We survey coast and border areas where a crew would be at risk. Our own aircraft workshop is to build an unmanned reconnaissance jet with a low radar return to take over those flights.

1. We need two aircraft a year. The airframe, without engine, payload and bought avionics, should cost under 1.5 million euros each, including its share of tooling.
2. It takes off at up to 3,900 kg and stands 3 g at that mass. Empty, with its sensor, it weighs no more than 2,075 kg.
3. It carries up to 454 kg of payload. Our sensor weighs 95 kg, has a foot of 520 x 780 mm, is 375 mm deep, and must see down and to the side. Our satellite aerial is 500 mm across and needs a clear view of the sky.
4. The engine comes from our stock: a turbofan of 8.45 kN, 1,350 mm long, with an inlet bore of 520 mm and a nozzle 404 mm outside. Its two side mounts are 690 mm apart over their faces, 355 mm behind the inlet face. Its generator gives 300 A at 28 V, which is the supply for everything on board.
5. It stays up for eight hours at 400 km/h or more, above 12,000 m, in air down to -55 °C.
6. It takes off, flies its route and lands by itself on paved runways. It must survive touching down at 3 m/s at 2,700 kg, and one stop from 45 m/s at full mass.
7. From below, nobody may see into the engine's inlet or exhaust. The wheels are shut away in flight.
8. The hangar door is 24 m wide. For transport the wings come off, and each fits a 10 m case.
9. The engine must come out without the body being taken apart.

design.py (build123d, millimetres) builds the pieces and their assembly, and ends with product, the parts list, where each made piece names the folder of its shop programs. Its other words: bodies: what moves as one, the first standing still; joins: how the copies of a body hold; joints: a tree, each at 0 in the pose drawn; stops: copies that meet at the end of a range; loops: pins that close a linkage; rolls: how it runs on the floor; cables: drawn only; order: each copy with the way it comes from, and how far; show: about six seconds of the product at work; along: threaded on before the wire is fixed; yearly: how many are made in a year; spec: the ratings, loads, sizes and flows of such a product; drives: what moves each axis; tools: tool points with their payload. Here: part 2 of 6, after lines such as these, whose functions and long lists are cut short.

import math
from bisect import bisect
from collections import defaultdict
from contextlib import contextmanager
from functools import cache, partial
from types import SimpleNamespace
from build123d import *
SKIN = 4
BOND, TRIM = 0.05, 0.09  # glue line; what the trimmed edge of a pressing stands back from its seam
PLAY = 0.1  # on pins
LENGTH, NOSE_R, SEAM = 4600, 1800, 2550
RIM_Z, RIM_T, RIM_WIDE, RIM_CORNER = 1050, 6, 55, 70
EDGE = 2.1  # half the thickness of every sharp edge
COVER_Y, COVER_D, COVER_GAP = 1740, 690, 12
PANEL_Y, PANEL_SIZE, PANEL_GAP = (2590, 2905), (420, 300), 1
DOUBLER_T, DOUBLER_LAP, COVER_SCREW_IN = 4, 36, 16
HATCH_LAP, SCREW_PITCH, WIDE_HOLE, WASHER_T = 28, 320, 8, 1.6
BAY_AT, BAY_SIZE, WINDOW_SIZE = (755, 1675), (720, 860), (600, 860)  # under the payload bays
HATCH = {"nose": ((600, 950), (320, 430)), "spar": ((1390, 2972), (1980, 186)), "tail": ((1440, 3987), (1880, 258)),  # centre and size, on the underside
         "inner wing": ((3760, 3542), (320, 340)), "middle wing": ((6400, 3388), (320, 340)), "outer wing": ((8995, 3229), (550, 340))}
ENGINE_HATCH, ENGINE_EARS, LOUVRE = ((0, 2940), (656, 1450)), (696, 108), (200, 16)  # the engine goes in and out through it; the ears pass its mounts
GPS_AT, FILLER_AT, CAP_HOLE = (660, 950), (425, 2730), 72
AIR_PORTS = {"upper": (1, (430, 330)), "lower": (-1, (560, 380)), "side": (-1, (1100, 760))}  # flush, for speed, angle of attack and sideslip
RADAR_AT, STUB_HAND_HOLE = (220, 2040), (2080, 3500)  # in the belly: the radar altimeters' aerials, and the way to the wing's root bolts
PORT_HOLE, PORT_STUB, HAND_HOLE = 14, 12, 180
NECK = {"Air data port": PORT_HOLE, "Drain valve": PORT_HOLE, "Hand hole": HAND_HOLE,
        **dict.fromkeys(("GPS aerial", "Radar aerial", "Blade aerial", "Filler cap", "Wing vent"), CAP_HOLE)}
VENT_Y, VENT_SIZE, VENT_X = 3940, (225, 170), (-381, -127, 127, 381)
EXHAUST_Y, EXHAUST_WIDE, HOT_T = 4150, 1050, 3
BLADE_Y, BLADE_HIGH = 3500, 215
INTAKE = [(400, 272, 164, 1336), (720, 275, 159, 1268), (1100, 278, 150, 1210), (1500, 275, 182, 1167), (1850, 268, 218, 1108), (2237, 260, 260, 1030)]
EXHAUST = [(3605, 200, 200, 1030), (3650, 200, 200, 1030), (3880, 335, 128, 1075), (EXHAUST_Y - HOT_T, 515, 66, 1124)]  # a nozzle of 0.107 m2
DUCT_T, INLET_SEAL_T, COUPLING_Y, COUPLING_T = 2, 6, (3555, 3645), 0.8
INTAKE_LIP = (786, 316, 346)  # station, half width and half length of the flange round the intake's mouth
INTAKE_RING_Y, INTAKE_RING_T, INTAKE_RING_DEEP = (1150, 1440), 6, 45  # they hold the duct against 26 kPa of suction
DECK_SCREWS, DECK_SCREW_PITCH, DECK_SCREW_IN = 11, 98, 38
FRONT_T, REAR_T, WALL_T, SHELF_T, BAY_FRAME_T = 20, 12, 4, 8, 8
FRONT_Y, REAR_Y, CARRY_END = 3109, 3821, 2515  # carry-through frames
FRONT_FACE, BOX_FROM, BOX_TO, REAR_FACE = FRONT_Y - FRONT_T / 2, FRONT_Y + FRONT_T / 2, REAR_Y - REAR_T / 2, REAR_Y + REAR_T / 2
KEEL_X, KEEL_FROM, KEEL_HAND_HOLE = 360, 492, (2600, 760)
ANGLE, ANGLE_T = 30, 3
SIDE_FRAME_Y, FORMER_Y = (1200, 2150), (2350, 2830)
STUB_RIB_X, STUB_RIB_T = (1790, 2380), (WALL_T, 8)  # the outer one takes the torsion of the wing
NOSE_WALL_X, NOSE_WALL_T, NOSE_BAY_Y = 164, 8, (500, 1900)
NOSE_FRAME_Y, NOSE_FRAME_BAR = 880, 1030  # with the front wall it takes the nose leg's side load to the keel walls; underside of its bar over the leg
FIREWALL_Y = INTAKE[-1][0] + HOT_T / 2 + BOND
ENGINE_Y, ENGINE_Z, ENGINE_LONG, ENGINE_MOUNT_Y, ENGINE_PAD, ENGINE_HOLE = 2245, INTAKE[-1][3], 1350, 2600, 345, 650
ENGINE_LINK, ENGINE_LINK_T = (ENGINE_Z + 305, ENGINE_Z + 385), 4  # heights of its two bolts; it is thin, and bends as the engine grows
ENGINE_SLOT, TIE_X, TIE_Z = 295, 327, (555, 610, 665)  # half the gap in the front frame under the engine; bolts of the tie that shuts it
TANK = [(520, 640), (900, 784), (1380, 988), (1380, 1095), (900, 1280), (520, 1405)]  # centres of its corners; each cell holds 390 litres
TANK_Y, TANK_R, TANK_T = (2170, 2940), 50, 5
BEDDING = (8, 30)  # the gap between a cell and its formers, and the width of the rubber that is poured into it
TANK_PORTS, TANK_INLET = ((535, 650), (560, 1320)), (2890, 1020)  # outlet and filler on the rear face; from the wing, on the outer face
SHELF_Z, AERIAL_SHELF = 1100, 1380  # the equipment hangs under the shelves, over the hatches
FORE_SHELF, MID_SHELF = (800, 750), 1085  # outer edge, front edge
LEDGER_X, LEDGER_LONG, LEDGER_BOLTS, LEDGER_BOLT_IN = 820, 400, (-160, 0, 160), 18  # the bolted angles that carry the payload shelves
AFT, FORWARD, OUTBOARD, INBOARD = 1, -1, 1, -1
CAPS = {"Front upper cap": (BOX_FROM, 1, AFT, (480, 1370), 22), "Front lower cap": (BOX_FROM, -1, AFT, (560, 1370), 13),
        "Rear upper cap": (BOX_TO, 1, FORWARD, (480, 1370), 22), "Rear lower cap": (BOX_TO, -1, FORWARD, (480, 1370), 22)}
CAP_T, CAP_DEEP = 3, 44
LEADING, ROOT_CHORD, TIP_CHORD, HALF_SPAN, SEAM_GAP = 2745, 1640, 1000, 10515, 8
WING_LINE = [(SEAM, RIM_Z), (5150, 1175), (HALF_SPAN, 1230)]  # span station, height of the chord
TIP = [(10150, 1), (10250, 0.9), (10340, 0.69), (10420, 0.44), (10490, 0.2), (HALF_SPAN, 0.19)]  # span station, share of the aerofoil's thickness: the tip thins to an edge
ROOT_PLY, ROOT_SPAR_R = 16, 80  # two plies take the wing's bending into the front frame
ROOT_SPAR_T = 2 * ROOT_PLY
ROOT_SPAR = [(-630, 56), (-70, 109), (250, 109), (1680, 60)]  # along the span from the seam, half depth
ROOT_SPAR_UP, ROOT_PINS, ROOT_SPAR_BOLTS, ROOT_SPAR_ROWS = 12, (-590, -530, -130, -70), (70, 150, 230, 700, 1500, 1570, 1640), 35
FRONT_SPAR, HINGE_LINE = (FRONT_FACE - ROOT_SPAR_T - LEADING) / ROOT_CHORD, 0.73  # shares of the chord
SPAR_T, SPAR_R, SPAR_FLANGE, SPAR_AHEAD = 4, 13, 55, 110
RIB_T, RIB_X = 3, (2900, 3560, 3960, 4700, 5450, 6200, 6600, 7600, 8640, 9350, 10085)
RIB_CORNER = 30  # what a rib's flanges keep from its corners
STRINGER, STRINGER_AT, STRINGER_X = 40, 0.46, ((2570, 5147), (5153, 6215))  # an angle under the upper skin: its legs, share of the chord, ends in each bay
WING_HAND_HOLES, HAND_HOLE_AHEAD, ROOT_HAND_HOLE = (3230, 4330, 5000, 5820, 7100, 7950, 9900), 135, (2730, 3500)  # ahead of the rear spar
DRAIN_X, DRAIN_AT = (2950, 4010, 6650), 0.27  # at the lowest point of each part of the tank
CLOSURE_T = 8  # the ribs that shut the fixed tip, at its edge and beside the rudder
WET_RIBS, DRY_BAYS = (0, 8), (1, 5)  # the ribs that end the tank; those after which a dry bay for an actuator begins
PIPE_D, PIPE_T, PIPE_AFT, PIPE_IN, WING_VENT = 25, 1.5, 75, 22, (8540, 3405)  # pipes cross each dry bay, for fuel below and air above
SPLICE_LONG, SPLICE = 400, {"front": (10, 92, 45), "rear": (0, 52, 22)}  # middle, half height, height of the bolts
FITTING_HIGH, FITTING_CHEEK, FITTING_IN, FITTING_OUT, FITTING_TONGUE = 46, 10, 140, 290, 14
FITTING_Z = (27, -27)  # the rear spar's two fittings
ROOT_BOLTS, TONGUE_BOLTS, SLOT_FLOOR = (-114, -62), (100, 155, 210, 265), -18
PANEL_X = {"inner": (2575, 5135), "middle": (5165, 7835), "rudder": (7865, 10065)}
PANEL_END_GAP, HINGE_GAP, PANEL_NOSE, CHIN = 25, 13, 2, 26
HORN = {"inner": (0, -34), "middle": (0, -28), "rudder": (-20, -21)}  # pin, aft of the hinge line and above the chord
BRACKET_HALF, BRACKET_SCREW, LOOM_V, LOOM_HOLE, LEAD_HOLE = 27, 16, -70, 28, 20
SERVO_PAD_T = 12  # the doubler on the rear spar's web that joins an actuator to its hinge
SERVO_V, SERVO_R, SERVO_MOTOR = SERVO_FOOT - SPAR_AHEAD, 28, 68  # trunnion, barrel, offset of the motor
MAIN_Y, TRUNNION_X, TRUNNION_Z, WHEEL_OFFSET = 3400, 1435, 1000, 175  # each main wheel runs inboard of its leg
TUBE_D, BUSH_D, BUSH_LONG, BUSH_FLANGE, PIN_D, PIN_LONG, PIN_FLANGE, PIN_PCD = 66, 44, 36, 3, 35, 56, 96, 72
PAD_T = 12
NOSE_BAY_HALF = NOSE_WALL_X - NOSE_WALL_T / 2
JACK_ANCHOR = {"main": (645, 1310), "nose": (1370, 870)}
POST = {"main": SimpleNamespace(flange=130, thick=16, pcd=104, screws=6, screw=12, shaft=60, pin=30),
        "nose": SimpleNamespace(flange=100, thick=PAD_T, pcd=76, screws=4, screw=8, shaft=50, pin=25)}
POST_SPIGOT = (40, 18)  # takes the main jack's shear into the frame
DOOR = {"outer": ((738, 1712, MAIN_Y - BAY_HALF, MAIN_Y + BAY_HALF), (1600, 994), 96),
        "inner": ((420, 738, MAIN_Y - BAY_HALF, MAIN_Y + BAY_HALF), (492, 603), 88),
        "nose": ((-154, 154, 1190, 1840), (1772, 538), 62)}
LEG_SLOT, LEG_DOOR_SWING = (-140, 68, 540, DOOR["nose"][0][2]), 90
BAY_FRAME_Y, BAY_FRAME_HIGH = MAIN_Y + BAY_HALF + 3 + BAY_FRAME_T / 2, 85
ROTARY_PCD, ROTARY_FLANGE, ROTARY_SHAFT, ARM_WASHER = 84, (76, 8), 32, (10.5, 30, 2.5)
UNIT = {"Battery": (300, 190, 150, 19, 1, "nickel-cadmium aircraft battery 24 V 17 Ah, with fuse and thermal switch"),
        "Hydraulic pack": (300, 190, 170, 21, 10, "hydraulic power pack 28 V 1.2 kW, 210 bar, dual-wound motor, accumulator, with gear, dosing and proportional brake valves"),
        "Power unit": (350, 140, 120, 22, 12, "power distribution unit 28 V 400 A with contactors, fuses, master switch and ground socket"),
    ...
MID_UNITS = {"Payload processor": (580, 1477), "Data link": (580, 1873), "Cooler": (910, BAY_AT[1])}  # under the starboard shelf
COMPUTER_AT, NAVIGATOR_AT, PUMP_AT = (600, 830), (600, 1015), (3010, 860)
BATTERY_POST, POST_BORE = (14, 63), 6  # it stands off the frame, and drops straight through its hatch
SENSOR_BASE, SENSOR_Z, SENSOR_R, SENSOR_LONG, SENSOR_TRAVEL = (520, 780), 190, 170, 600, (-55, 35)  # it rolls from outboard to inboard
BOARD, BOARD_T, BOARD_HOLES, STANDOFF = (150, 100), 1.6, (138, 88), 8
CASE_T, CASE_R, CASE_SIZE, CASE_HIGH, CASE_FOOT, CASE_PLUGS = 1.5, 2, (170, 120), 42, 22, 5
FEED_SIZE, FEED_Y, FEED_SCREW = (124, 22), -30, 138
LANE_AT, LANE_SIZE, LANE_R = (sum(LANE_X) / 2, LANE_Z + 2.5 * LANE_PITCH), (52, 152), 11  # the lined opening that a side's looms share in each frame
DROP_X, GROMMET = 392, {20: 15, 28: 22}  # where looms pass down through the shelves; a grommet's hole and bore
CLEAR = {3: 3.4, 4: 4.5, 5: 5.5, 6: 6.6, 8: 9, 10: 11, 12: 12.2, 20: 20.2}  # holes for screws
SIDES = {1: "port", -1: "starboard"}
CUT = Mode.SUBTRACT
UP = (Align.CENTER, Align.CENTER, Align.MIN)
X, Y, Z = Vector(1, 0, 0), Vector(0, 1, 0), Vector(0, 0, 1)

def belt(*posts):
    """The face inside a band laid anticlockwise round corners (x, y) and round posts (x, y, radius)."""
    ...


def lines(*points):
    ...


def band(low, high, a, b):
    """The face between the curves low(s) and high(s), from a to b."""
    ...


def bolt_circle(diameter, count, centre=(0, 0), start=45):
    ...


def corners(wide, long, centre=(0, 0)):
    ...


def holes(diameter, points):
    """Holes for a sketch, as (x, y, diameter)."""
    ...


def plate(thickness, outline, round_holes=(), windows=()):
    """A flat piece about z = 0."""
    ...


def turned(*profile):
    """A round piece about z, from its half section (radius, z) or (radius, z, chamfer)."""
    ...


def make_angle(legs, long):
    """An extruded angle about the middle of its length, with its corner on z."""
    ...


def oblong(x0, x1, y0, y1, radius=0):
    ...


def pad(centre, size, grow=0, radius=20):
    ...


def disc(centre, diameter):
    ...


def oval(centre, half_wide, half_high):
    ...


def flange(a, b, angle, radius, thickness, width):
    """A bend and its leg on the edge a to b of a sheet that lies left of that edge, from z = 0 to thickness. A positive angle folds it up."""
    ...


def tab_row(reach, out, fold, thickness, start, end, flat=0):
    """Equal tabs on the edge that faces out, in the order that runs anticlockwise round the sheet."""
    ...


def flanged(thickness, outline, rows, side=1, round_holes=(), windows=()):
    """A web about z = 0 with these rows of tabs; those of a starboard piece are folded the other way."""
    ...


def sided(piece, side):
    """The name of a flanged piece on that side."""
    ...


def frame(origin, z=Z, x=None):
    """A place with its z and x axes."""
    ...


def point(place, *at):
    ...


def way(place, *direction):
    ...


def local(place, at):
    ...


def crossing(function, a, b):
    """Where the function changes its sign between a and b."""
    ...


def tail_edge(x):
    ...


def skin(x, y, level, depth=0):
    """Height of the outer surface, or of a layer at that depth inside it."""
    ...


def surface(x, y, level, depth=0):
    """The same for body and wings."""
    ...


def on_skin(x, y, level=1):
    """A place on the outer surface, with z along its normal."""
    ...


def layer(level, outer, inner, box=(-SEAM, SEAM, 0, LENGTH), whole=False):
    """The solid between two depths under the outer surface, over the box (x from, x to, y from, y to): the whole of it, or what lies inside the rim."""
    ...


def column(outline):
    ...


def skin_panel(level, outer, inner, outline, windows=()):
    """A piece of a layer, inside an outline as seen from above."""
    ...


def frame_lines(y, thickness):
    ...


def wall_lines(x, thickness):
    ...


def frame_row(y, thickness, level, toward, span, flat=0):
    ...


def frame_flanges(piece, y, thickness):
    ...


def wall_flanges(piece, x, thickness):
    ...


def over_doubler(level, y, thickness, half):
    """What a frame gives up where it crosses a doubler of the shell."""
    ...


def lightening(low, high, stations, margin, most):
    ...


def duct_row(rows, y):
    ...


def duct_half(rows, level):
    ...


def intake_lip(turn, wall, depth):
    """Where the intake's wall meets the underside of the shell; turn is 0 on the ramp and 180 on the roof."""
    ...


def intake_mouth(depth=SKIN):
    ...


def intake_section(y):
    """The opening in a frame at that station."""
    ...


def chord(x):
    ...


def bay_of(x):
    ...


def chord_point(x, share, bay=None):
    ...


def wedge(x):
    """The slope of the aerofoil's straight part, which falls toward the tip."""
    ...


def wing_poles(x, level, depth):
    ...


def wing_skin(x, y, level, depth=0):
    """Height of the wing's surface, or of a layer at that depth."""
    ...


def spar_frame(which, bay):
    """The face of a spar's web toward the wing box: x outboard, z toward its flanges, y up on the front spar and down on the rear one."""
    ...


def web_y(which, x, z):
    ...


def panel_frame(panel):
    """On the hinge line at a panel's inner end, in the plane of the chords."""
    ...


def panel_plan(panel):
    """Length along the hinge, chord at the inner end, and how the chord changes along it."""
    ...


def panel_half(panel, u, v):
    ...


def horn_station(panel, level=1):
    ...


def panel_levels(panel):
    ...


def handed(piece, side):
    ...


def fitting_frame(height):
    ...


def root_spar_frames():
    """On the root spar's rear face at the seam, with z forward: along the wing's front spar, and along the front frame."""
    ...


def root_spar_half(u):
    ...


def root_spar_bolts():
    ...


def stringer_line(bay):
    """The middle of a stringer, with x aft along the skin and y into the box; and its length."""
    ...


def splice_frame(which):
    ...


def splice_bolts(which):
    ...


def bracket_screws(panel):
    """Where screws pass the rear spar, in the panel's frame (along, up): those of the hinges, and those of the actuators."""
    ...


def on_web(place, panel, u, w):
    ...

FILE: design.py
# level, centre and size of every four-sided cover
COVERS = {"Front top panel": (1, (0, PANEL_Y[0]), PANEL_SIZE), "Rear top panel": (1, (0, PANEL_Y[1]), PANEL_SIZE), "Sensor window": (-1, BAY_AT, WINDOW_SIZE),
          "Avionics hatch": (-1, (-BAY_AT[0], BAY_AT[1]), BAY_SIZE), "Engine hatch": (-1, *ENGINE_HATCH),
          **{f"{hand.capitalize()} {name} hatch": (-1, (side * x, y), size) for side, hand in SIDES.items() for name, ((x, y), size) in HATCH.items()}}
PLASTIC = ("Round cover", "Sensor window")  # their screws have washers and wide holes, and let them grow


def hatches(side=0):
    """Those of the belly, or of one wing."""
    return [name for name, (level, (x, _), _) in COVERS.items() if level < 0 and (x > SEAM) - (x < -SEAM) == side]


def cover_outline(cover, grow=0):
    outline = pad(*COVERS[cover][1:], grow, 0 if cover in PLASTIC else 20)
    return outline.fuse(pad((0, ENGINE_MOUNT_Y), ENGINE_EARS, grow, 10)).clean().face() if cover == "Engine hatch" else outline


def cover_screws(cover):
    if cover == "Round cover":
        return bolt_circle(COVER_D - 2 * COVER_SCREW_IN, 12, (0, COVER_Y), 15)
    _, (x, y), size = COVERS[cover]
    wide, long = (side - 2 * COVER_SCREW_IN for side in size)
    across_x, along_y = math.ceil(wide / SCREW_PITCH), math.ceil(long / SCREW_PITCH)
    return corners(wide - 6, long - 6, (x, y)) + [(x + wide * (i / across_x - 0.5), y + k * long / 2) for i in range(1, across_x) for k in (-1, 1)] + \
        [(x + k * wide / 2, y + long * (j / along_y - 0.5)) for j in range(1, along_y) for k in (-1, 1)]


def louvres(cover):
    """Slots for cooling air: into the engine bay, which the vents on top draw from; into the avionics bay ahead of the cooler, and out behind it."""
    rows = {"Engine hatch": (-160, -124, -88, -52), "Avionics hatch": (-340, -304, -268, 268, 304, 340)}.get(cover, ())
    return [pad((COVERS[cover][1][0], COVERS[cover][1][1] + y), LOUVRE, radius=6) for y in rows]


def fittings(level):
    """What is screwed into a shell of the body: piece, name and place."""
    pairs = [("GPS aerial", "GPS aerial", GPS_AT), ("Filler cap", "filler", FILLER_AT)] if level > 0 else [("Radar aerial", "radar", RADAR_AT), ("Hand hole", "", STUB_HAND_HOLE)]
    pairs += [("Air data port", f"{name} air port", at) for name, (on, at) in AIR_PORTS.items() if on == level]
    return [(piece, f"{hand} {name}", on_skin(side * x, y, level)) for piece, name, (x, y) in pairs for side, hand in SIDES.items()] + \
        [("Blade aerial", "Blade aerial", on_skin(0, BLADE_Y))] * (level > 0)


def wing_fittings():
    """The same for the port wing's lower skin, without names."""
    spots = [("Wing vent", WING_VENT), ("Hand hole", ROOT_HAND_HOLE), *[("Hand hole", (x, round(web_y("rear", x, RIM_Z)) - HAND_HOLE_AHEAD)) for x in WING_HAND_HOLES],
             *[("Drain valve", (x, round(chord_point(x, DRAIN_AT).Y))) for x in DRAIN_X]]
    return [(piece, on_skin(x, y, -1)) for piece, (x, y) in spots]


def neck_play(piece):
    """Round a fitting's neck. A hand hole's ring stays in for good, and is bonded into its hole with polysulphide."""
    return PLAY if piece == "Hand hole" else 0.25


def fitting_holes(listed):
    return [Solid.make_cylinder(NECK[piece] / 2 + neck_play(piece), 40, Plane(place).offset(-20)) for piece, *_, place in listed]


def seat(place, radii, depth, level=1):
    """How far along its normal a flat ring lies that bears on the skin from outside (depth 0) or from inside."""
    nx, ny, nz = way(place, 0, 0, 1)

    def height(*spot):
        x, y, z = point(place, *spot, 0)
        return crossing(lambda h: z + nz * h - surface(x + nx * h, y + ny * h, level, depth), -20, 20)
    return (min if depth else max)(height(x, y) for r in radii for x, y in bolt_circle(2 * r, 16, start=0))


# the flat pieces that cables pass: thickness, how far they reach along their own x and y, and half of a gap in their middle
TALL = (0, 2 * RIM_Z)
WALLS = {"Front frame": (FRONT_T, (-CARRY_END, CARRY_END), TALL, ENGINE_SLOT), "Rear frame": (REAR_T, (-CARRY_END, CARRY_END), TALL),
         "Keel wall": (WALL_T, (KEEL_FROM, FRONT_FACE), TALL), "Bay wall": (WALL_T, (BOX_FROM, BOX_TO), TALL), "Stub rib 2": (STUB_RIB_T[1], (BOX_FROM, BOX_TO), TALL),
         **{f"{kind} {k}": (WALL_T, (KEEL_X, NOSE_R), TALL) for kind in ("Side frame", "Tank former") for k in (1, 2)},
         "Nose wall": (NOSE_WALL_T, NOSE_BAY_Y, (0, RIM_Z)), "Nose bulkhead": (WALL_T, (-KEEL_X, KEEL_X), (0, RIM_Z)),
         "Nose frame": (NOSE_WALL_T, (-KEEL_X, KEEL_X), TALL, NOSE_WALL_X),
         "Fore shelf": (SHELF_T, (KEEL_X, FORE_SHELF[0]), (FORE_SHELF[1], SIDE_FRAME_Y[0])),
         **{name: (SHELF_T, (KEEL_X, MID_SHELF), SIDE_FRAME_Y) for name in ("Sensor shelf", "Avionics shelf")}}
LANES = {"Front frame": (-1, 1), "Rear frame": (-1, 1), **{f"{kind} {k}": (1,) for kind in ("Side frame", "Tank former") for k in (1, 2)}}
HANDED = ["Keel wall", "Bay wall", "Bay frame", "Nose wall", *[f"{kind} {k}" for kind in ("Stub rib", "Side frame", "Tank former") for k in (1, 2)]]
for table in (WALLS, LANES):
    table.update({sided(name, -1): table[name] for name in HANDED if name in table})


def lane_spots(piece):
    return [(side * LANE_AT[0], LANE_AT[1]) for side in LANES.get(piece, ())]


def lane_openings(piece):
    return [pad(spot, LANE_SIZE, radius=LANE_R) for spot in lane_spots(piece)]


def passes(piece, place):
    """Where single cables and hoses pass a flat piece that stands at this place, as (x, y, the grommet's hole)."""
    _, (x0, x1), (y0, y1), gap = (*WALLS[piece], 0)[:4]
    found = []
    for diameter, run in RUNS:
        points = [local(place, p) for p in run]
        for a, b in zip(points, points[1:]):
            if a.Z * b.Z < 0 and x0 < (at := a + (b - a) * (a.Z / (a.Z - b.Z))).X < x1 and y0 < at.Y < y1 and abs(at.X) >= gap:
                found.append((round(at.X), round(at.Y), min(hole for hole, bore in GROMMET.items() if bore >= diameter + 2)))
    return [(x, y, hole) for x, y, hole in found if not any(abs(x - u) < LANE_SIZE[0] / 2 and abs(y - v) < LANE_SIZE[1] / 2 for u, v in lane_spots(piece))]


def ways(piece):
    """The holes for all its copies."""
    return sorted({hole for place in COPIES[piece] for hole in passes(piece, place)}) if piece in WALLS else []


def tappings(piece):
    """Tapped holes in a flat piece for the equipment that is screwed to any of its copies."""
    return sorted({(round((at := local(COPIES[piece][copy], spot)).X, 2), round(at.Y, 2), size) for copy, spot, size in TAPPED[piece]})


# ---------------------------------------------------------------- body: shells, rim and covers

def shell_windows(level):
    if level < 0:
        return shell_bays()
    return [disc((0, COVER_Y), COVER_D + 2 * COVER_GAP), intake_mouth(), *[pad((0, y), PANEL_SIZE, PANEL_GAP) for y in PANEL_Y],
            *[pad((x, VENT_Y), VENT_SIZE, radius=12) for x in VENT_X], oblong(-EXHAUST_WIDE / 2, EXHAUST_WIDE / 2, EXHAUST_Y, LENGTH + 100)]


def make_shell(level):
    with BuildPart() as shell:
        add(layer(level, 0, SKIN), clean=False)
        with Locations((0, LENGTH / 2, RIM_Z + level * (RIM_T / 2 + TRIM))):
            add(Solid.make_box(2 * SEAM - SEAM_GAP, 2 * LENGTH, RIM_Z, Plane((SEAM_GAP / 2 - SEAM, -LENGTH, min(level, 0) * RIM_Z))), mode=Mode.INTERSECT, clean=False)
        add([column(window) for window in shell_windows(level)], mode=CUT, clean=False)
        add(fitting_holes(fittings(level)), mode=CUT, clean=False)
    return shell.part


def shell_bays():
    """Openings of the belly."""
    x0, x1, y0, y1 = DOOR["inner"][0][0], *DOOR["outer"][0][1:]
    (_, wide, front, back), (starboard, port, start, _) = DOOR["nose"][0], LEG_SLOT
    nose = belt((starboard, start), (port, start), (port, front), (wide, front), (wide, back), (-wide, back), (-wide, front), (starboard, front))
    return [oblong(x0, x1, y0, y1), oblong(-x1, -x0, y0, y1), nose, *[cover_outline(name, PANEL_GAP) for name in hatches()]]


def make_side_rim():
    end, inner = SEAM - SEAM_GAP / 2, NOSE_R - RIM_WIDE
    with BuildPart() as rim:
        with BuildSketch():
            with BuildLine():
                RadiusArc((0, 0), (NOSE_R, NOSE_R), -NOSE_R)
                FilletPolyline((NOSE_R, NOSE_R), (NOSE_R, LEADING - 3), (end, LEADING - 3), radius=RIM_CORNER)
                Line((end, LEADING - 3), (end, LEADING + RIM_WIDE))
                FilletPolyline((end, LEADING + RIM_WIDE), (inner, LEADING + RIM_WIDE), (inner, NOSE_R), radius=RIM_CORNER + RIM_WIDE)
                RadiusArc((inner, NOSE_R), (0, RIM_WIDE), inner)
                Line((0, RIM_WIDE), (0, 0))
            make_face()
        extrude(amount=RIM_T / 2, both=True)
    return rim.part


def deck_screws():
    return [(x, round(tail_edge(x)) - DECK_SCREW_IN) for k in range(DECK_SCREWS) for x in [(k - DECK_SCREWS // 2) * DECK_SCREW_PITCH]]


def make_tail_rim():
    return plate(RIM_T, band(lambda x: tail_edge(x) - RIM_WIDE, tail_edge, SEAM_GAP / 2 - SEAM, SEAM - SEAM_GAP / 2), holes(4, deck_screws()))


def screwed(panel, spots, level, kind):
    """Holes for M4 screws, square to the skin: tapped, wide or countersunk."""
    side = {"tapped": [(2, -15), (2, 5)], "wide": [(WIDE_HOLE / 2, -15), (WIDE_HOLE / 2, 5)], "countersunk": [(2.25, -15), (2.25, -2.25), (5.5, 1)]}[kind]
    with BuildPart() as piece:
        add(panel, clean=False)
        bore = turned((0, -15), *side, (0, side[-1][1]))
        add([on_skin(x, y, level) * bore for x, y in spots], mode=CUT, clean=False)
    return piece.part


def make_round_cover():
    with BuildPart() as cover:
        add(layer(1, 0, SKIN, (-COVER_D / 2, COVER_D / 2, COVER_Y - COVER_D / 2, COVER_Y + COVER_D / 2)), clean=False)
        add(Solid.make_cylinder(COVER_D / 2, 200, Plane(on_skin(0, COVER_Y)).offset(-100)), mode=Mode.INTERSECT, clean=False)
    return screwed(cover.part, cover_screws("Round cover"), 1, "wide")


def make_cover(cover):
    level = COVERS[cover][0]
    return screwed(skin_panel(level, 0, SKIN, cover_outline(cover), louvres(cover)), cover_screws(cover), level, "wide" if cover in PLASTIC else "countersunk")


def doubler_plan(cover):
    """Level, outline, openings and screws of the frame under a cover."""
    if cover == "Engine hatch":
        opening = pad(*ENGINE_HATCH, -HATCH_LAP, HATCH_LAP + 12).fuse(pad((0, ENGINE_MOUNT_Y), ENGINE_EARS, -1, 10)).clean().face()
        return -1, pad(*ENGINE_HATCH, HATCH_LAP), [opening], cover_screws(cover)
    if cover == "Intake lip":
        return 1, Rot(0, 0, 90) * oval((INTAKE_LIP[0], 0), *INTAKE_LIP[:0:-1]), [intake_mouth(SKIN + DOUBLER_T)], []
    if cover in COVERS:
        return -1, pad(*COVERS[cover][1:], HATCH_LAP), [pad(*COVERS[cover][1:], -HATCH_LAP, 40)], cover_screws(cover)
    if cover == "Round cover":
        return 1, disc((0, COVER_Y), COVER_D + 2 * (COVER_GAP + DOUBLER_LAP)), [disc((0, COVER_Y), COVER_D - 2 * DOUBLER_LAP)], cover_screws(cover)
    if cover == "vents":
        slots = [pad((x, VENT_Y + k * VENT_SIZE[1] / 5), (VENT_SIZE[0] - 30, 16), radius=6) for x in VENT_X for k in range(-2, 3)]
        return 1, pad((0, VENT_Y), (2 * VENT_X[-1] + VENT_SIZE[0], VENT_SIZE[1]), 22), slots, []
    both = pad((0, sum(PANEL_Y) / 2), (PANEL_SIZE[0], PANEL_SIZE[1] + PANEL_Y[1] - PANEL_Y[0]), DOUBLER_LAP)
    return 1, both, [pad((0, y), PANEL_SIZE, -DOUBLER_LAP, 60) for y in PANEL_Y], cover_screws("Front top panel") + cover_screws("Rear top panel")


def make_doubler(cover):
    level, outline, windows, screws = doubler_plan(cover)
    panel = skin_panel(level, SKIN + BOND / 2, SKIN + BOND / 2 + DOUBLER_T, outline, windows)
    return screwed(panel, screws, level, "tapped") if screws else panel


def make_intake_half(level):
    lip = [intake_lip(turn, DUCT_T, SKIN + DOUBLER_T + TRIM) for turn in range(0, 181, 10)]
    line = [Vector(-KEEL_X, p.Y, p.Z) for p in lip]
    ahead, behind = line[0] + Vector(0, -200, -40), line[-1] + Vector(0, 100, 40)
    above = Face(Wire([Edge.make_spline(line), *lines(line[-1], behind, behind + Z * 300, ahead + Z * 600, ahead, line[0])]))
    with BuildPart() as duct:
        add(duct_half(INTAKE, level))
        extrude(above, 2 * KEEL_X, dir=X, mode=CUT)
    return duct.part


def make_exhaust_half(level):
    with BuildPart() as duct:
        add(duct_half(EXHAUST, level))
    return duct.part


def deck_outline():
    half = EXHAUST_WIDE / 2 - BOND
    return band(lambda x: EXHAUST_Y + BOND, tail_edge, -half, half)


def make_exhaust_deck():
    with BuildPart() as deck:
        add(plate(HOT_T, deck_outline()))
        with Locations(*[(x, y, HOT_T / 2) for x, y in deck_screws()]):
            CounterSinkHole(CLEAR[4] / 2, 4.5, counter_sink_angle=90)
    return deck.part


def make_exhaust_cheek():
    high = wall_lines(EXHAUST_WIDE / 2 + HOT_T / 2, HOT_T)[1]
    floor = RIM_Z + RIM_T / 2 + BOND
    return plate(HOT_T, band(lambda y: floor, high, EXHAUST_Y + BOND, crossing(lambda y: high(y) - floor - 4, EXHAUST_Y, LENGTH)))


# ---------------------------------------------------------------- body: frames and walls

def root_holes(spots):
    return holes(CLEAR[20], [(p.X, p.Z) for p in spots])


def pin_holes(centre):
    return [(*centre, PIN_D + 0.3), *holes(6, bolt_circle(PIN_PCD, 4, centre))]


def rotary_holes(centre):
    return [(*centre, ROTARY_SHAFT + 2), *holes(6, bolt_circle(ROTARY_PCD, 4, centre))]


def post_screws(leg, centre=(0, 0)):
    return bolt_circle(POST[leg].pcd, POST[leg].screws, centre, 180 / POST[leg].screws)


def post_holes(leg):
    middle = POST_SPIGOT[0] + 0.3 if leg == "main" else POST[leg].shaft + 0.2
    return [(*JACK_ANCHOR[leg], middle), *holes(CLEAR[POST[leg].screw], post_screws(leg, JACK_ANCHOR[leg]))]


def tie_bolts():
    return [(side * TIE_X, z) for side in SIDES for z in TIE_Z]


def both_sides(round_holes):
    return [(side * x, y, d) for x, y, d in round_holes for side in SIDES]


def make_front_frame():
    low, high = frame_lines(FRONT_Y, FRONT_T)
    half = root_holes([point(root_spar_frames()[1], u, 0, 0) for u in ROOT_PINS]) + pin_holes((TRUNNION_X, TRUNNION_Z)) + post_holes("main")
    half += rotary_holes(DOOR["outer"][1]) + rotary_holes(DOOR["inner"][1]) + [(715, 975, 440), (1130, 1040, 290)]
    round_holes = both_sides(half) + [(0, ENGINE_Z, ENGINE_HOLE), (0, ENGINE_LINK[1], 10 + PLAY)] + holes(CLEAR[20], tie_bolts()) + ways("Front frame")
    gap = [oblong(-ENGINE_SLOT, ENGINE_SLOT, 0, ENGINE_Z), over_doubler(-1, FRONT_Y, FRONT_T, ENGINE_HATCH[1][0] / 2 + HATCH_LAP + 1)]
    return plate(FRONT_T, band(low, high, -CARRY_END, CARRY_END), round_holes, gap + lane_openings("Front frame"))


def make_frame_tie():
    """Shuts the front frame under the engine, and carries its 110 kN of tension; the generator's cable passes over its waist."""
    end, low, high, waist = TIE_X + 29, TIE_Z[0] - 30, TIE_Z[-1] + 30, TIE_Z[-1] - 20
    return plate(FRONT_T, oblong(-end, end, low, high, 20), holes(CLEAR[20], tie_bolts()), [belt((-170, waist + 60, 60), (170, waist + 60, 60), (260, high + 100), (-260, high + 100))])


def make_rear_frame():
    low, high = frame_lines(REAR_Y, REAR_T)
    half = root_holes([point(fitting_frame(height), x, 0, 0) for height in FITTING_Z for x in ROOT_BOLTS]) + pin_holes((TRUNNION_X, TRUNNION_Z)) + [(740, 1000, 190), (210, 705, 130)]
    return plate(REAR_T, band(low, high, -CARRY_END, CARRY_END), both_sides(half) + tappings("Rear frame") + ways("Rear frame"),
                 [pad((0, ENGINE_Z + 5), (690, 440), radius=140), *lane_openings("Rear frame")])


def make_keel_wall(side):
    low, high = wall_lines(KEEL_X, WALL_T)
    relief = oblong(COVER_Y - 200, COVER_Y + 200, high(COVER_Y - 200) - 12, 2 * RIM_Z, 10)
    round_holes = [(ENGINE_MOUNT_Y, ENGINE_Z, PIN_D + 0.3), *holes(CLEAR[6], bolt_circle(PIN_PCD, 4, (ENGINE_MOUNT_Y, ENGINE_Z))), *post_holes("nose") * (side > 0)]
    round_holes += [(*KEEL_HAND_HOLE, HAND_HOLE + 0.5), *holes(CLEAR[5], [(PUMP_AT[0] - y, PUMP_AT[1] + x) for x, y in unit_screws("Boost pump")])]
    round_holes += [(740, 960, 200), (1600, 1240, 200), (1850, 1240, 200), (1700, 720, 260)]  # the lower two let a hand reach the nose leg's pins and the door's actuator
    return flanged(WALL_T, band(low, high, KEEL_FROM, FRONT_FACE - BOND), wall_flanges("Keel wall", KEEL_X, WALL_T), side, round_holes + ways(sided("Keel wall", side)), [relief])


def between_frames(name, side, x, stations, thickness):
    low, high = wall_lines(x, thickness)
    round_holes = lightening(low, high, stations, 24 + 5 * thickness, 150) + ways(sided(name, side))
    return flanged(thickness, band(low, high, BOX_FROM + BOND, BOX_TO - BOND), wall_flanges(name, x, thickness), side, round_holes)


def make_bay_wall(side):
    return between_frames("Bay wall", side, KEEL_X, (), WALL_T)


def make_stub_rib(k, side):
    return between_frames(f"Stub rib {k + 1}", side, STUB_RIB_X[k], (3310, 3500, 3690), STUB_RIB_T[k])


def cap_y(name):
    face, _, toward, *_ = CAPS[name]
    return face + toward * (BOND + CAP_T / 2)


def make_frame_cap(name, side):
    (_, level, toward, (start, end), flat), y = CAPS[name], cap_y(name)
    edge, row = frame_lines(y, CAP_T)[level > 0], frame_row(y, CAP_T, level, toward, (start + 20, end - 20), flat)
    return flanged(CAP_T, band(*[lambda x: edge(x) - level * CAP_DEEP, lambda x: edge(x) - level * CAP_T][::level], start, end), [row], side)


def ledger_bolts():
    return [(LEDGER_X + x, SHELF_Z - SHELF_T / 2 - BOND - LEDGER_BOLT_IN) for x in LEDGER_BOLTS]


def make_ledger():
    with BuildPart() as ledger:
        add(make_angle(ANGLE, LEDGER_LONG))
        with Locations(*[frame((LEDGER_BOLT_IN, 0, z), Y) for z in LEDGER_BOLTS]):
            Cylinder(CLEAR[5] / 2, ANGLE_T, align=UP, mode=CUT)
    return ledger.part


def make_side_frame(k, side):
    name, y = f"Side frame {k + 1}", SIDE_FRAME_Y[k]
    low, high = frame_lines(y, WALL_T)
    end = math.sqrt((NOSE_R - RIM_WIDE) ** 2 - min(y - NOSE_R, 0) ** 2) - 8
    round_holes = [(660, 890, 260), *lightening(low, high, (1230,), 50, 250), *holes(CLEAR[5], ledger_bolts()), *ways(sided(name, side))]
    return flanged(WALL_T, band(low, high, KEEL_X + WALL_T / 2 + BOND, end), frame_flanges(name, y, WALL_T), side, round_holes, lane_openings(name))


def tank_section(grow=0):
    return belt(*[(x, z, TANK_R + grow) for x, z in TANK])


def make_tank_former(k, side):
    name, y = f"Tank former {k + 1}", FORMER_Y[k]
    return flanged(WALL_T, band(*frame_lines(y, WALL_T), KEEL_X + WALL_T / 2 + BOND, NOSE_R - 2 * RIM_WIDE), frame_flanges(name, y, WALL_T), side, ways(sided(name, side)),
                   [tank_section(BEDDING[0]), *lane_openings(name)])


def make_cell_bedding():
    return plate(BEDDING[1], tank_section(BEDDING[0]), windows=[tank_section()])


def cradle_bar(k):
    _, high, z = duct_row(INTAKE, INTAKE_RING_Y[k])
    return round(z - high - DUCT_T - INTAKE_RING_DEEP)


def nose_wall_top(y):
    """A bead of sealant closes its top edge to the intake and to the intake's lip."""
    wide, high, z = duct_row(INTAKE, y)
    duct = z - (high + DUCT_T) * math.sqrt(1 - (NOSE_BAY_HALF / (wide + DUCT_T)) ** 2)
    return min(duct, skin(NOSE_BAY_HALF + NOSE_WALL_T, y, 1, SKIN + DOUBLER_T)) - 1.5

def make_nose_wall(side):
    """The port wall passes the jack's post and pin, and carries the nose door's actuator; the starboard one carries that door's bush, and the leg door."""
    low, (front, back), pivot, post = wall_lines(NOSE_WALL_X, NOSE_WALL_T)[0], NOSE_BAY_Y, nose_pivot(), POST["nose"].shaft + 0.2
    top = [(y, nose_wall_top(y)) for y in (front - 20, front + 30, front + 50, *[row[0] for row in INTAKE[1:5]], back + 20)]
    above = Face(Wire.make_polygon([*top, (back + 20, 3 * RIM_Z), (front - 20, 3 * RIM_Z)]))
    crossed = [(NOSE_FRAME_Y, NOSE_WALL_T, NOSE_FRAME_BAR), *[(y, INTAKE_RING_T, cradle_bar(k)) for k, y in enumerate(INTAKE_RING_Y)]]
    slots = [oblong(y - thick / 2 - PLAY, y + thick / 2 + PLAY, bar - BOND, 3 * RIM_Z) for y, thick, bar in crossed]
    round_holes = [(*pivot, PIN_D + 0.3), *holes(CLEAR[6], bolt_circle(PIN_PCD, 4, pivot)), *ways(sided("Nose wall", side))]
    if side > 0:
        round_holes += holes(post, (JACK_ANCHOR["nose"], nose_crank_pin())) + rotary_holes(DOOR["nose"][1])
    else:
        round_holes += rotary_holes(DOOR["nose"][1])[:1] + holes(CLEAR[6], [tuple(head.position)[1:] for head in leg_door_screws()])
    return flanged(NOSE_WALL_T, band(low, lambda y: 2 * RIM_Z, front, back), wall_flanges("Nose wall", NOSE_WALL_X, NOSE_WALL_T), side, round_holes, [above, *slots])


def make_nose_front_wall():
    y, half = NOSE_BAY_Y[0] - BOND - NOSE_WALL_T / 2, KEEL_X - WALL_T / 2 - BOND
    lip = INTAKE_LIP[1] * math.sqrt(1 - ((INTAKE_LIP[0] - NOSE_BAY_Y[0]) / INTAKE_LIP[2]) ** 2) + 2
    return flanged(NOSE_WALL_T, band(*frame_lines(y, NOSE_WALL_T), -half, half), frame_flanges("Nose front wall", y, NOSE_WALL_T),
                   windows=[over_doubler(1, y, NOSE_WALL_T, lip), intake_section(NOSE_BAY_Y[0])])


def make_nose_frame():
    half, well, z = KEEL_X - WALL_T / 2 - BOND, NOSE_BAY_HALF + NOSE_WALL_T + BOND, duct_row(INTAKE, NOSE_FRAME_Y)[2]
    return flanged(NOSE_WALL_T, band(frame_lines(NOSE_FRAME_Y, NOSE_WALL_T)[0], lambda x: z - 20, -half, half), frame_flanges("Nose frame", NOSE_FRAME_Y, NOSE_WALL_T),
                   round_holes=ways("Nose frame"), windows=[oblong(-well, well, 0, NOSE_FRAME_BAR), intake_section(NOSE_FRAME_Y + NOSE_WALL_T / 2)])


def make_intake_cradle(k):
    y, half = INTAKE_RING_Y[k] + INTAKE_RING_T / 2, KEEL_X - WALL_T / 2 - BOND
    return plate(INTAKE_RING_T, oblong(-half, half, cradle_bar(k), duct_row(INTAKE, y)[2] - 10), windows=[intake_section(y)])


def yoke_y(k):
    return INTAKE_RING_Y[k] - INTAKE_RING_T - BOND


def make_intake_yoke(k):
    """Its legs lap the cradle, and shut the ring."""
    y, half = yoke_y(k) - INTAKE_RING_T / 2, KEEL_X - WALL_T / 2 - BOND
    (wide, high, z), shell = duct_row(INTAKE, y), frame_lines(yoke_y(k), INTAKE_RING_T)[1]
    outline = band(lambda x: z - 70, lambda x: min(shell(x) - 1, z + high + DUCT_T + INTAKE_RING_DEEP + 15), -half, half)
    return plate(INTAKE_RING_T, outline, windows=[intake_section(y), oblong(-wide - DUCT_T - 0.3, wide + DUCT_T + 0.3, 0, z)])


def make_nose_bulkhead():
    y, half = NOSE_BAY_Y[1] + BOND + WALL_T / 2, KEEL_X - WALL_T / 2 - BOND
    z = duct_row(INTAKE, y + WALL_T / 2)[2]
    return flanged(WALL_T, band(frame_lines(y, WALL_T)[0], lambda x: z - 40, -half, half), frame_flanges("Nose bulkhead", y, WALL_T),
                   round_holes=ways("Nose bulkhead"), windows=[intake_section(y + WALL_T / 2)])


def make_firewall():
    half = KEEL_X - WALL_T / 2 - BOND
    return flanged(HOT_T, band(*frame_lines(FIREWALL_Y, HOT_T), -half, half), frame_flanges("Firewall", FIREWALL_Y, HOT_T),
                   round_holes=[(0, ENGINE_Z, 2 * INTAKE[-1][1])], windows=[over_doubler(-1, FIREWALL_Y, HOT_T, KEEL_X)])


def make_tail_frame():
    (_, wide, tall, z), y = EXHAUST[-1], EXHAUST_Y - HOT_T / 2
    return flanged(HOT_T, band(*frame_lines(y, HOT_T), -900, 900), frame_flanges("Tail frame", y, HOT_T),
                   round_holes=[(x, 930, 130) for x in (-350, 0, 350)], windows=[oval((0, z), wide, tall)])


def make_bay_frame(side):
    low = frame_lines(BAY_FRAME_Y, BAY_FRAME_T)[0]
    outline = band(low, lambda x: low(x) + BAY_FRAME_HIGH, KEEL_X + WALL_T / 2 + BOND, STUB_RIB_X[0] - WALL_T / 2 - BOND)
    saddle = belt((TRUNNION_X, TRUNNION_Z, TUBE_D / 2 + 4), (TRUNNION_X, TRUNNION_Z + TUBE_D, TUBE_D))
    return flanged(BAY_FRAME_T, outline, frame_flanges("Bay frame", BAY_FRAME_Y, BAY_FRAME_T), side, holes(10 + PLAY, [DOOR["inner"][1], DOOR["outer"][1]]), [saddle])


def make_pin_pad():
    return plate(PAD_T, disc((0, 0), PIN_FLANGE), pin_holes((0, 0)))


def make_engine_link():
    long = ENGINE_LINK[1] - ENGINE_LINK[0]
    return plate(ENGINE_LINK_T, belt((0, 0, 13), (0, long, 13)), holes(10 + PLAY, [(0, 0), (0, long)]))


def make_inlet_seal():
    return plate(INLET_SEAL_T, disc((0, 0), 2 * INTAKE[-1][1] + 50), [(0, 0, 2 * INTAKE[-1][1])])


def make_fore_shelf():
    return plate(SHELF_T, oblong(KEEL_X + WALL_T / 2 + BOND, *FORE_SHELF, SIDE_FRAME_Y[0] - WALL_T / 2 - BOND), [(*NAVIGATOR_AT, 150)] + tappings("Fore shelf") + ways("Fore shelf"))


def make_mid_shelf(side):
    outline = oblong(KEEL_X + WALL_T / 2 + BOND, MID_SHELF, SIDE_FRAME_Y[0] + WALL_T / 2 + BOND, SIDE_FRAME_Y[1] - WALL_T / 2 - BOND)
    windows = [pad(BAY_AT, (340, SENSOR_LONG))] if side > 0 else [pad(at, [size - 110 for size in UNIT[name][:2]]) for name, at in MID_UNITS.items()]
    name = "Sensor shelf" if side > 0 else "Avionics shelf"
    return plate(SHELF_T, outline, tappings(name) + ways(name), windows)


def make_battery_post():
    return make_ring(POST_BORE, *BATTERY_POST)


def make_aerial_shelf():
    half = KEEL_X - WALL_T / 2 - BOND
    return plate(SHELF_T, oblong(-half, half, COVER_Y - 290, COVER_Y + 290), [(0, COVER_Y, 380)] + tappings("Aerial shelf"))


def tank_body(inset=0):
    """The fuel cell along z, from its rear face forward."""
    with BuildPart() as tank:
        extrude(tank_section(-inset).moved(Pos(0, 0, inset)), TANK_Y[1] - TANK_Y[0] - 2 * inset, dir=Z)
        chamfer(tank.faces().filter_by(Axis.Z).edges(), 25 - inset * (2 - math.sqrt(2)))
    return tank.part


def tank_ports():
    """Outlet, filler and wing inlet, in the cell's own frame, with z outward."""
    return [frame((x, z, 0), -Z, X) for x, z in TANK_PORTS] + [frame((TANK[2][0] + TANK_R, TANK_INLET[1], TANK_Y[1] - TANK_INLET[0]), X, Y)]


def make_fuel_cell(side):
    with BuildPart() as tank:
        add(tank_body())
        add(tank_body(TANK_T), mode=CUT)
        with Locations(*tank_ports()):
            Cylinder(10, 2 * TANK_T + 2, mode=CUT)
    return handed(tank.part, side)


def case_size():
    """The flat of the cover's top."""
    return [size - 2 * (CASE_R + CASE_T) for size in CASE_SIZE]


def case_screws():
    return corners(CASE_SIZE[0] + CASE_FOOT + 2 * CASE_R, CASE_SIZE[1] - 36)


def make_computer_cover():
    """Its top lies on z = 0, and it hangs down from there."""
    (wide, long), bend = case_size(), CASE_R + CASE_T
    ring = [(-wide / 2, -long / 2), (wide / 2, -long / 2), (wide / 2, long / 2), (-wide / 2, long / 2)]
    with BuildPart() as cover:
        with BuildSketch():
            Rectangle(wide, long)
            with Locations((0, FEED_Y)):
                Rectangle(FEED_SIZE[0] + 0.6, FEED_SIZE[1] + 0.6, mode=CUT)
                with GridLocations(FEED_SCREW, 1, 2, 1):
                    Circle(CLEAR[3] / 2, mode=CUT)
            with Locations((0, 22)), GridLocations(14, 1, 9, 1):
                SlotOverall(40, 4, rotation=90, mode=CUT)
        extrude(amount=CASE_T)
        for k, (a, b) in enumerate(zip(ring, ring[1:] + ring[:1])):
            ease = (Vector(*b) - Vector(*a)).normalized() * 1.5
            add(flange(Vector(*a) + ease, Vector(*b) - ease, -90, CASE_R, CASE_T, CASE_HIGH - CASE_R - (bend if k % 2 else 1)))
        for turn in (0, 180):
            wall = Rot(0, 0, turn) * frame((CASE_SIZE[0] / 2 - CASE_T, 0, bend - CASE_HIGH), X, -Z)
            add(wall * flange((0, 1.5 - long / 2), (0, long / 2 - 1.5), 90, CASE_R, CASE_T, CASE_FOOT))
        with Locations(*[(x, y, -CASE_HIGH) for x, y in case_screws()]):
            Cylinder(CLEAR[5] / 2, 4 * CASE_T, mode=CUT)
    return cover.part


def make_board():
    with BuildPart() as board:
        with BuildSketch():
            Rectangle(*BOARD)
            with Locations(*corners(*BOARD_HOLES)):
                Circle(1.6, mode=CUT)
        extrude(amount=BOARD_T)
    return board.part


# ---------------------------------------------------------------- wing

def wing_stations():
    return SEAM + SEAM_GAP / 2, WING_LINE[1][0], *[station for station, _ in TIP]


def wing_curve(x, level, depth):
    """One side of the aerofoil at a depth, from the chord at the nose to the trailing edge or the chord."""
    *nose, tail = wing_poles(x, level, depth)
    if depth > EDGE:
        tail = chord_point(x, 1) + Z * (level * TRIM) - Y * ((depth - EDGE + TRIM) / wedge(x))
    return [Edge.make_bezier(*nose), Edge.make_line(nose[-1], tail)]


def panel_notch():
    """What the trailing-edge panels take of the wing, seen from above."""
    end = panel_plan("rudder")[0] + PANEL_END_GAP
    spots = [point(panel_frame("inner"), -100, -HINGE_GAP, 0), point(panel_frame("rudder"), end, -HINGE_GAP, 0), point(panel_frame("rudder"), end, 600, 0),
             point(panel_frame("inner"), -100, 600, 0)]
    return belt(*[(p.X, p.Y) for p in spots])


def wing_windows(level):
    return [cover_outline(name, PANEL_GAP) for name in hatches(1) if level < 0]


def make_wing_skin(level, side):  # too long for the paint booth: it is sprayed on the finished wing
    sections = []
    for x in wing_stations():
        outer, inner = wing_curve(x, level, 0), wing_curve(x, level, SKIN)
        sections.append(Wire([*outer, *lines(outer[1] @ 1, chord_point(x, 1) + Z * (level * TRIM), inner[1] @ 1), *inner, *lines(inner[0] @ 0, outer[0] @ 0)]))
    with BuildPart() as piece:
        add(Solid.make_loft(sections, ruled=True), clean=False)
        add([column(opening) for opening in (panel_notch(), *wing_windows(level))], mode=CUT, clean=False)
        if level < 0:
            add(fitting_holes(wing_fittings()), mode=CUT, clean=False)
    return handed(piece.part, side)


def servo_ways(panel, level, lead):
    """Holes for an actuator's rod and for its lead, in the panel's frame (along, up)."""
    u = horn_station(panel, level)
    return [(u, level * HORN[panel][1] * 0.45, 30), (u + SERVO_MOTOR, 0, lead)]


def spar_holes(which, bay):
    place = spar_frame(which, bay)
    flat = lambda at: tuple(local(place, at))[:2]
    found = holes(CLEAR[12], [flat(point(splice_frame(which), x, y, 0)) for x, y in splice_bolts(which) if (x > 0) == bay])
    if not bay and which == "front":
        found += holes(CLEAR[12], [(u, ROOT_SPAR_UP + w) for u, w in root_spar_bolts()])
    elif not bay:
        found += holes(CLEAR[12], [(u, flat(fitting_frame(height).position)[1]) for height in FITTING_Z for u in TONGUE_BOLTS])
    for panel in [p for p in PANEL_X if which == "rear" and bay_of(PANEL_X[p][0]) == bay]:
        found += holes(CLEAR[6], [on_web(place, panel, u, w) for screws in bracket_screws(panel) for u, w in screws])
        for level in panel_levels(panel):
            found += [(*on_web(place, panel, u, w), diameter) for u, w, diameter in servo_ways(panel, level, LEAD_HOLE)]
    return found


def make_spar(which, bay, side):
    place, bend = spar_frame(which, bay), SPAR_R + SPAR_T
    ends = (3, local(place, chord_point(TIP[0][0], FRONT_SPAR if which == "front" else HINGE_LINE)).X - 12) if bay else (12, local(place, spar_frame(which, 1).position).X - 3)
    edges, angles = {}, {}
    for sign in (1, -1):
        level = sign if which == "front" else -sign
        reach = lambda u, z: crossing(lambda h: (p := point(place, u, sign * h, z)).Z - wing_skin(p.X, p.Y, level, SKIN + BOND), 0, 200)
        heights = [(reach(u, bend), reach(u, SPAR_FLANGE)) for u in ends]
        slope = sum(b - a for a, b in heights) / 2 / (SPAR_FLANGE - bend)
        angles[sign] = 90 - math.degrees(math.atan(slope))
        setback = bend * math.tan(math.radians(angles[sign] / 2))
        edges[sign] = [(u, sign * (min(a - slope * bend, b - slope * SPAR_FLANGE) - setback)) for u, (a, b) in zip(ends, heights)][::-sign]
    with BuildPart() as spar:
        with BuildSketch():
            Polygon(*edges[-1], *edges[1], align=None)
            for x, y, diameter in spar_holes(which, bay):
                with Locations((x, y)):
                    Circle(diameter / 2, mode=CUT)
        extrude(amount=SPAR_T)
        for sign in (1, -1):
            add(flange(*edges[sign], angles[sign], SPAR_R, SPAR_T, SPAR_FLANGE - bend - 3))
    return handed(spar.part, side)


def make_servo_pad(panel):
    """Lies on the box side of the rear spar, under the actuators' brackets and the screws of the middle hinge."""
    hinges, servos = bracket_screws(panel)
    round_holes = holes(CLEAR[6], hinges[2:4] + servos) + [hole for level in panel_levels(panel) for hole in servo_ways(panel, level, LEAD_HOLE + 6)]
    first, last = min(u for u, *_ in round_holes) - 40, max(u for u, *_ in round_holes) + 40
    half = round(panel_half(panel, last, -SPAR_AHEAD) - SKIN - SPAR_R)
    return plate(SERVO_PAD_T, oblong(first, last, -half, half, 12), round_holes)


def make_root_spar(ply):
    """Two plies are bolted to the wing's front spar, and bent by that spar's sweep, so that their stub lies flat on the front frame; ply 1 is the front one."""
    wing, body = root_spar_frames()
    stub, sweep = wing.inverse() * body, way(wing, 0, 0, 1).get_angle(-Y)
    start, wide = (ROOT_SPAR_R + ROOT_SPAR_T) * math.tan(math.radians(sweep / 2)), 2 * ROOT_SPAR[1][1]
    with BuildPart() as spar:
        with BuildSketch():
            add(oblong(start, ROOT_SPAR[-1][0], -wide, wide))
        extrude(amount=ROOT_PLY)
        add(flange((start, wide), (start, -wide), sweep, ROOT_SPAR_R + (1 - ply) * ROOT_PLY, ROOT_PLY, -ROOT_SPAR[0][0] - 5))
        with BuildSketch():
            Polygon(*[(u, -half) for u, half in ROOT_SPAR], *ROOT_SPAR[::-1], align=None)
        extrude(amount=3 * ROOT_SPAR_T, both=True, mode=Mode.INTERSECT)
        pins = [Pos(0, 0, -ply * ROOT_PLY) * stub * Pos(u, 0) for u in ROOT_PINS]
        for diameter, places in ((CLEAR[12], root_spar_bolts()), (CLEAR[20], pins), (80, [(u, 0) for u in (520, 860, 1200)])):
            with Locations(*places):
                Cylinder(diameter / 2, 3 * ROOT_SPAR_T, mode=CUT)
    return spar.part


def make_stringer(bay):
    return make_angle(STRINGER, stringer_line(bay)[1])


def stringer_notch(x):
    """Where a stringer passes a rib; sealant closes it."""
    place, leg = stringer_line(bay_of(x))[0], STRINGER + 1
    span = way(place, 0, 0, 1)
    spots = [point(place, a, b, 0) for a, b in ((-1.5, -5), (leg, -5), (leg, ANGLE_T + 0.6), (ANGLE_T + 1.5, ANGLE_T + 0.6), (ANGLE_T + 1.5, leg), (-1.5, leg))]
    return Face(Wire.make_polygon([tuple(p + span * ((x - p.X) / span.X))[1:] for p in spots[::-1]]))


def make_splice(which):
    middle, half, _ = SPLICE[which]
    round_holes = holes(CLEAR[12], splice_bolts(which))
    if which == "rear":
        round_holes += holes(CLEAR[6], [on_web(splice_frame(which), panel, u, w) for panel, k in (("inner", -2), ("middle", 0)) for u, w in bracket_screws(panel)[0][k:][:2]])
    return plate(SPAR_T, pad((0, middle), (SPLICE_LONG, 2 * half), radius=12), round_holes)


def rib_lines(x, thickness=RIB_T):
    return [lambda y, level=level: level * min(level * wing_skin(x + k * thickness / 2, y, level, SKIN + BOND) for k in (-1, 1)) for level in (-1, 1)]


def pipe_spots(inner, outer):
    """The lowest and the highest way through two ribs."""
    y = web_y("front", RIB_X[inner], RIM_Z) + PIPE_AFT
    return [(y, rib_lines(RIB_X[outer])[0](y) + PIPE_IN), (y, rib_lines(RIB_X[inner])[1](y) - PIPE_IN)]


def pipe_long():
    return RIB_X[DRY_BAYS[0] + 1] - RIB_X[DRY_BAYS[0]] + 8 * RIB_T


def make_fuel_pipe():
    return make_ring(PIPE_D - 2 * PIPE_T, PIPE_D, pipe_long())


def rib_flanges(k):
    """To both skins and both spars, folded away from the actuators' hatches; they leave room for the stringer and the fuel's ways."""
    x, toward = RIB_X[k], INBOARD if k in (*DRY_BAYS, WET_RIBS[1]) else OUTBOARD
    (low, high), front, rear = rib_lines(x), web_y("front", x, RIM_Z), web_y("rear", x, RIM_Z)
    start, end, stringer = front + (PIPE_AFT + PIPE_D + 12 if k < WET_RIBS[1] else RIB_CORNER), rear - RIB_CORNER, chord_point(x, STRINGER_AT).Y
    upper = [(start, stringer - 20), (stringer + STRINGER + 20, end)] if x < STRINGER_X[1][1] else [(start, end)]
    rows = [tab_row(lambda y, z: level * wing_skin(x + z, y, level, SKIN + BOND), Y * level, toward, RIB_T, *span)
            for level, spans in ((1, upper), (-1, [(start, end)])) for span in spans]
    heights, ply = (low(front) + RIB_CORNER, high(front) - RIB_CORNER), 0
    if (u := x - SEAM) < ROOT_SPAR[-1][0]:
        middle, half = point(root_spar_frames()[0], u, 0, 0).Z, min(root_spar_half(u), (heights[1] - heights[0]) / 2) - 20
        heights, ply = (middle - half, middle + half), ROOT_SPAR_T + 0.01
    return [*rows, tab_row(lambda h, z: -web_y("front", x + z, h) - ply - BOND, -X, toward, RIB_T, *heights),
            tab_row(lambda h, z: web_y("rear", x + z, h) - BOND, X, toward, RIB_T, low(rear) + RIB_CORNER, high(rear) - RIB_CORNER)]


def make_wing_rib(k, side):
    x = RIB_X[k]
    low, high = rib_lines(x)
    z0, z1 = RIM_Z - 200, RIM_Z + 400
    front, rear = (lambda z: web_y("front", x - RIB_T / 2, z) + BOND), (lambda z: web_y("rear", x + RIB_T / 2, z) - BOND)
    a, b = front(RIM_Z), rear(RIM_Z)
    outline = (band(low, high, a - 3, b + 3) & belt((front(z0), z0), (rear(z0), z0), (rear(z1), z1), (front(z1), z1))).face()
    dry, notches = [(first, first + 1) for first in DRY_BAYS if k in (first, first + 1)], [stringer_notch(x)] if x < STRINGER_X[1][1] else []
    if dry:
        round_holes = holes(PIPE_D + 2 * PLAY, pipe_spots(*dry[0]))
    elif k in WET_RIBS:
        round_holes = [] if k else holes(20 + 2 * PLAY, pipe_spots(k, k)[:1])  # for the outlet's union
    else:
        round_holes = lightening(low, high, [a + (b - a) * share for share in (0.32, 0.82)], 32, 110) + lightening(low, high, [a + (b - a) * 0.58], 60 if notches else 32, 110)
        round_holes += holes(PIPE_D, pipe_spots(k, k)) if k < WET_RIBS[1] else []
    if (u := x - SEAM) < ROOT_SPAR[-1][0]:
        middle, half = point(root_spar_frames()[0], u, 0, 0).Z, root_spar_half(u) + 1
        notches += [belt((a - 10, middle - half), *[(front(z) + ROOT_SPAR_T + 0.01, z) for z in (middle - half, middle + half)], (a - 10, middle + half))]
    return flanged(RIB_T, outline, rib_flanges(k), side, round_holes, notches)


def make_tip_rib():
    x = HALF_SPAN - CLOSURE_T / 2
    low, high = rib_lines(x, CLOSURE_T)
    ends = [crossing(lambda y: high(y) - low(y) - SKIN, LEADING + chord(x) * share, LEADING + chord(x) / 3) for share in (0.05, 1)]
    return plate(CLOSURE_T, band(low, high, *ends))


def tip_closure_x():
    return point(panel_frame("rudder"), panel_plan("rudder")[0] + PANEL_END_GAP, 330, 0).X + CLOSURE_T


def make_tip_closure():
    x = tip_closure_x()
    return plate(CLOSURE_T, band(*rib_lines(x, CLOSURE_T), web_y("rear", x, RIM_Z) + SPAR_FLANGE + 5, LEADING + chord(x) - 20))


def fitting_plan():
    """A root fitting from above: its outline, the middle of its slot, and the frame of the spar's web in the fitting's own."""
    place = fitting_frame(0)
    web, slot, half = place.inverse() * spar_frame("rear", 0), REAR_Y - place.position.Y, REAR_T / 2 + 0.15 + FITTING_CHEEK
    on = lambda u, off: tuple(point(web, u, 0, -off))[:2]
    return [(-FITTING_IN, slot - half), (SLOT_FLOOR + 6, slot - half), on(30, FITTING_TONGUE), on(FITTING_OUT, FITTING_TONGUE), on(FITTING_OUT, 0), on(10, 0),
            (SLOT_FLOOR + 6, slot + half), (-FITTING_IN, slot + half)], slot, web
